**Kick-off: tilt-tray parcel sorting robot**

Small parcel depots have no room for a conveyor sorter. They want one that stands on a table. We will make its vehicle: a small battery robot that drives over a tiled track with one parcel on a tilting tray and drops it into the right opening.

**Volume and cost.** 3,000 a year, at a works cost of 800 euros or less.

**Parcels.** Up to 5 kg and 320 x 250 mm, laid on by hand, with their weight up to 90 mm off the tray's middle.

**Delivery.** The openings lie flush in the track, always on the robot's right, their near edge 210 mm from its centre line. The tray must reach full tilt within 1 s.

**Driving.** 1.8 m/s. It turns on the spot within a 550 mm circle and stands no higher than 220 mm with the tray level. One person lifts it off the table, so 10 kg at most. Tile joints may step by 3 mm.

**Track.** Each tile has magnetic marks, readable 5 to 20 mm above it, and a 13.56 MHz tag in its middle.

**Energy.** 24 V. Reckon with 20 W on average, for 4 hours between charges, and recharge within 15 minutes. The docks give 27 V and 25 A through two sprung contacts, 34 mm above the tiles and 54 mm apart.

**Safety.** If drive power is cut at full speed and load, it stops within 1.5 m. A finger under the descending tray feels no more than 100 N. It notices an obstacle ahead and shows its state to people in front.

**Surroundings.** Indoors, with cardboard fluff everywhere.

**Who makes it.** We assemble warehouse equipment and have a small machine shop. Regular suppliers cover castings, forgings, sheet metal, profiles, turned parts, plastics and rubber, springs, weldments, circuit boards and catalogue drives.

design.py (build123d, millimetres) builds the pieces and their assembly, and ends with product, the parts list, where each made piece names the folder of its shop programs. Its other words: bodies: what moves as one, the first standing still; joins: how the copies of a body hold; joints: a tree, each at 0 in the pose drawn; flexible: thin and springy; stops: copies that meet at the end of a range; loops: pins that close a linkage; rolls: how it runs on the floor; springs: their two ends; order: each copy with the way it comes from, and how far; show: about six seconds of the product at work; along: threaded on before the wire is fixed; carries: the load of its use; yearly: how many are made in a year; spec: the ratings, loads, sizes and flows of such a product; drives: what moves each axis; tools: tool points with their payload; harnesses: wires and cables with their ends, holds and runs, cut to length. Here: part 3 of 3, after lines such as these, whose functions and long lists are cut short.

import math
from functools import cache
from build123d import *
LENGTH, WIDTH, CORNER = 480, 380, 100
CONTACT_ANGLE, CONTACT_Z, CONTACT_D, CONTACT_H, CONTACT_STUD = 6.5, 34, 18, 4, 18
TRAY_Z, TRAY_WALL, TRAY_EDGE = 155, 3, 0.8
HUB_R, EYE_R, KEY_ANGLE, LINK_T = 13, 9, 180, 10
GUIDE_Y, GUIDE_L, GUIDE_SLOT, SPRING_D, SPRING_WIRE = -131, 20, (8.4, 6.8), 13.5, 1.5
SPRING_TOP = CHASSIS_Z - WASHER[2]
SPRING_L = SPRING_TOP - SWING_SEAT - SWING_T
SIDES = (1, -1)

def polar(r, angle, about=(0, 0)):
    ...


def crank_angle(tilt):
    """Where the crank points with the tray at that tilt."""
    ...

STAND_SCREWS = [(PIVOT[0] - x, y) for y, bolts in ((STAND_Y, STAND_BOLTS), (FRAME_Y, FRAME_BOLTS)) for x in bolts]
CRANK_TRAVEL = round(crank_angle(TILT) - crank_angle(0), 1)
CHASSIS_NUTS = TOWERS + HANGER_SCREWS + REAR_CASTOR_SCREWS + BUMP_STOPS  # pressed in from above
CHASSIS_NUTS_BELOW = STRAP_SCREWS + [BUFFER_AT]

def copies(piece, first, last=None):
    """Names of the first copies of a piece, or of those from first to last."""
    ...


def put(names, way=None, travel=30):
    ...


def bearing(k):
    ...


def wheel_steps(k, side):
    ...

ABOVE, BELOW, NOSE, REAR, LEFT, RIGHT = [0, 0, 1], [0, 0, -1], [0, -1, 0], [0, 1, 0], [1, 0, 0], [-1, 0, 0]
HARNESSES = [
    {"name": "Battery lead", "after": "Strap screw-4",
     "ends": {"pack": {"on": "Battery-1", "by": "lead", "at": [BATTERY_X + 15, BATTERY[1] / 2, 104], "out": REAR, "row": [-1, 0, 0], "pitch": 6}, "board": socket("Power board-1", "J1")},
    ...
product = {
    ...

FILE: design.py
    "springs": [{"copy": "Castor spring-1", "from": ["chassis", [0, GUIDE_Y, SPRING_TOP]], "to": ["castor arm", [0, GUIDE_Y, SPRING_TOP - SPRING_L]]}],
    "rolls": {"along": NOSE, "wheels": [["left wheel", "Tyre-1"], ["right wheel", "Tyre-2"], ["front castor", "Castor wheel-1"], ["rear castor", "Castor wheel-2"]]},
    "drives": [
        # 0.13 N m x 6 x 0.9; 600 rpm on a 66 mm tyre is 2.07 m/s
        {"joint": "left wheel", "by": ["Wheel gearbox-1", "Wheel gear shaft-1"], "rated": 0.7, "peak": 1.5, "speed": 3600},
        {"joint": "right wheel", "by": ["Wheel gearbox-2", "Wheel gear shaft-2"], "rated": 0.7, "peak": 1.5, "speed": 3600},
        # the tray sinks by its weight, so the drive lowers it with 2 N m at most: 83 N on a finger under the arms' knee with the tray empty, but past 100 N with a 5 kg parcel on it
        {"joint": "crank", "by": ["Tilt gearbox-1", "Tilt gear shaft-1"], "rated": 8, "peak": 12, "speed": 240},
    ],
    "tools": [{"on": "Tray-1", "at": [0, 0, TRAY_Z], "payload_kg": 5}],
    "carries": [{"on": ["Tray-1"], "newtons": 50}],
    "harnesses": HARNESSES,
    "order": [
        *wheel_steps(1, 1), *wheel_steps(2, -1),
        {"group": "front castor", "steps": [
            put("Castor arm-1"), put(copies("Castor nut", 4), ABOVE), put(["Castor plate-1", "Castor fork-1", "Castor wheel-1"], BELOW), put(copies("Castor screw", 4), BELOW, 65)]},
        {"group": "front stand", "steps": [put("Bearing stand-1"), put(bearing(5), NOSE), put("Dowel-5", BELOW)]},
        {"group": "coupler", "steps": [put("Coupler-1"), put(copies("Bush", 2), NOSE), put(copies("Bush", 3, 4), REAR)]},
        {"group": "tilt drive", "steps": [
            put("Tilt frame-1"), put(bearing(6), REAR), put(copies("Dowel", 6, 7), BELOW), put("Stop pin-1", REAR),
            put(["Tilt gearbox-1", "Tilt gear shaft-1", "Tilt motor-1"], REAR, 60), put(copies("Tilt motor screw", 4), NOSE), put("Stop sleeve-1", NOSE),
            put("Crank-1", NOSE), put("Set screw-4", [math.cos(math.radians(crank_angle(0) + KEY_ANGLE)), 0, math.sin(math.radians(crank_angle(0) + KEY_ANGLE))]),
            put("@coupler", NOSE), put("Link pin-1", NOSE), put("Home sensor-1", REAR, 45), put("Sensor nut-1", NOSE)]},
        {"group": "rocker", "steps": [
            put("Rock shaft-1"), put("Shaft circlip-1", REAR, 45), put("Shaft key-3", RIGHT), put("Lever-1", NOSE, 150), put("Shaft circlip-2", NOSE, 140),
            put("Shaft key-2", RIGHT), put("Arm-2", NOSE, 110), put("Shaft circlip-3", NOSE, 100),
            put("Shaft circlip-4", NOSE, 40), put("Shaft key-1", RIGHT), put("Arm-1", NOSE, 40), put(copies("Set screw", 3), RIGHT),
            put("@tilt drive", REAR, 60), put("Shaft circlip-5", REAR), put("Link pin-2", REAR, 45), put("@front stand", NOSE), put("Shaft circlip-6", NOSE)]},
        {"group": "tail panel", "steps": [
            put("Tail panel-1"), put("Main switch-1", REAR),
            *[put(name, [*polar(way, 90 - side * CONTACT_ANGLE), 0]) for k, side in enumerate(SIDES, 1)
              for name, way in ((f"Charging contact-{k}", 1), (f"Contact washer-{k}", -1), (f"Contact nut-{k}", -1))],
            *[put(f"Contact nut-{k}", [*polar(-1, 90 - side * CONTACT_ANGLE), 0]) for k, side in enumerate(SIDES, 3)]]},
        {"group": "tub", "steps": [
            put("Lower tub-1"), put(["Reader board-1", *copies("Hall bar", 4)], ABOVE, 70), put(copies("Flux spacer", 8), ABOVE, 70), put(copies("Flux plate", 4), ABOVE, 70), put(copies("Head spacer", 8), ABOVE, 70),
            put(copies("Hall screw", 8) + copies("Reader screw", 4), ABOVE, 70), put("@tail panel", ABOVE, 70), put(copies("Panel screw", 2), ABOVE, 90)]},
        {"group": "shell", "steps": [
            put("Upper shell-1"), put(copies("Slot brush", 4), BELOW, 95), put("Nose window-1", BELOW, 75), put(copies("Window screw", 2), BELOW, 80),
            put(copies("Tray rest", 4) + copies("Rest stud", 4), ABOVE), put(copies("Rest washer", 4), BELOW, 95), put(copies("Rest nut", 4), BELOW, 95)]},
        put("Chassis-1"), put("Edge grommet-1", ABOVE),
        put([*copies("Upper clinch nut", len(CHASSIS_NUTS)), "Guide nut-1"], ABOVE),
        put(copies("Lower clinch nut", len(CHASSIS_NUTS_BELOW)) + copies("Low standoff", 8) + copies("Tall standoff", 4), BELOW),
        put(copies("Pillar", 8), ABOVE), put(copies("Pillar screw", 8), BELOW),
        put("@drive 1", BELOW), put(copies("Housing screw", 4), ABOVE), put("@drive 2", BELOW), put(copies("Housing screw", 5, 8), ABOVE),
        put(copies("Buffer", 2, 3) + copies("Buffer stud", 2, 3), BELOW),
        put("Castor hanger-1", BELOW), put(copies("Hanger screw", 2), BELOW, 45), put("Guide washer-1", BELOW), put("Castor spring-1", BELOW), put("@front castor", BELOW),
        put("Swing pin-1", LEFT, 70), put(copies("E-clip", 2), BELOW), put("Spring guide-1", BELOW, 45),
        put(["Buffer-1", "Buffer stud-1"], ABOVE, 60), put("@rocker", ABOVE, 60), put(copies("Stand screw", len(STAND_SCREWS)), BELOW, 70),
        put("@tub", BELOW, 95), put(copies("Tub screw", 8), BELOW, 60),
        put(["Castor plate-2", "Castor fork-2", "Castor wheel-2"], BELOW, 60), put(copies("Castor screw", 5, 8), BELOW, 70),
        put("Thermal pad-1", ABOVE), put(["Driver board-1", "Power board-1", "Controller board-1"], ABOVE, 60), put(copies("Board screw", 12), ABOVE, 60), put("Eye hood-1", ABOVE),
        put(copies("Battery pad", 2), ABOVE), {"put": ["Battery-1"], "path": [[0, 0, 12], [30, 0, 0], [0, 0, 80]]},
        put(copies("Battery strap", 2), ABOVE, 95), put(copies("Strap screw", 4), ABOVE, 95),
        put("@shell", ABOVE, 120), put(copies("Shell screw", 8), ABOVE, 40),
        put("Tray-1", ABOVE), put(copies("Tray screw", 4), ABOVE),
    ],
    "show": [
        {"move": {"roll": 500}, "seconds": 1.6},
        {"move": {"crank": CRANK_TRAVEL}, "seconds": 1.4},
        {"move": {"crank": 0}, "seconds": 1.4},
        {"move": {"roll": 0}, "seconds": 1.6},
    ],
    "spec": {"size": [LENGTH, WIDTH, 194], "grams": 9000, "volts": 24, "watts": 20, "run_hours": 4},
}
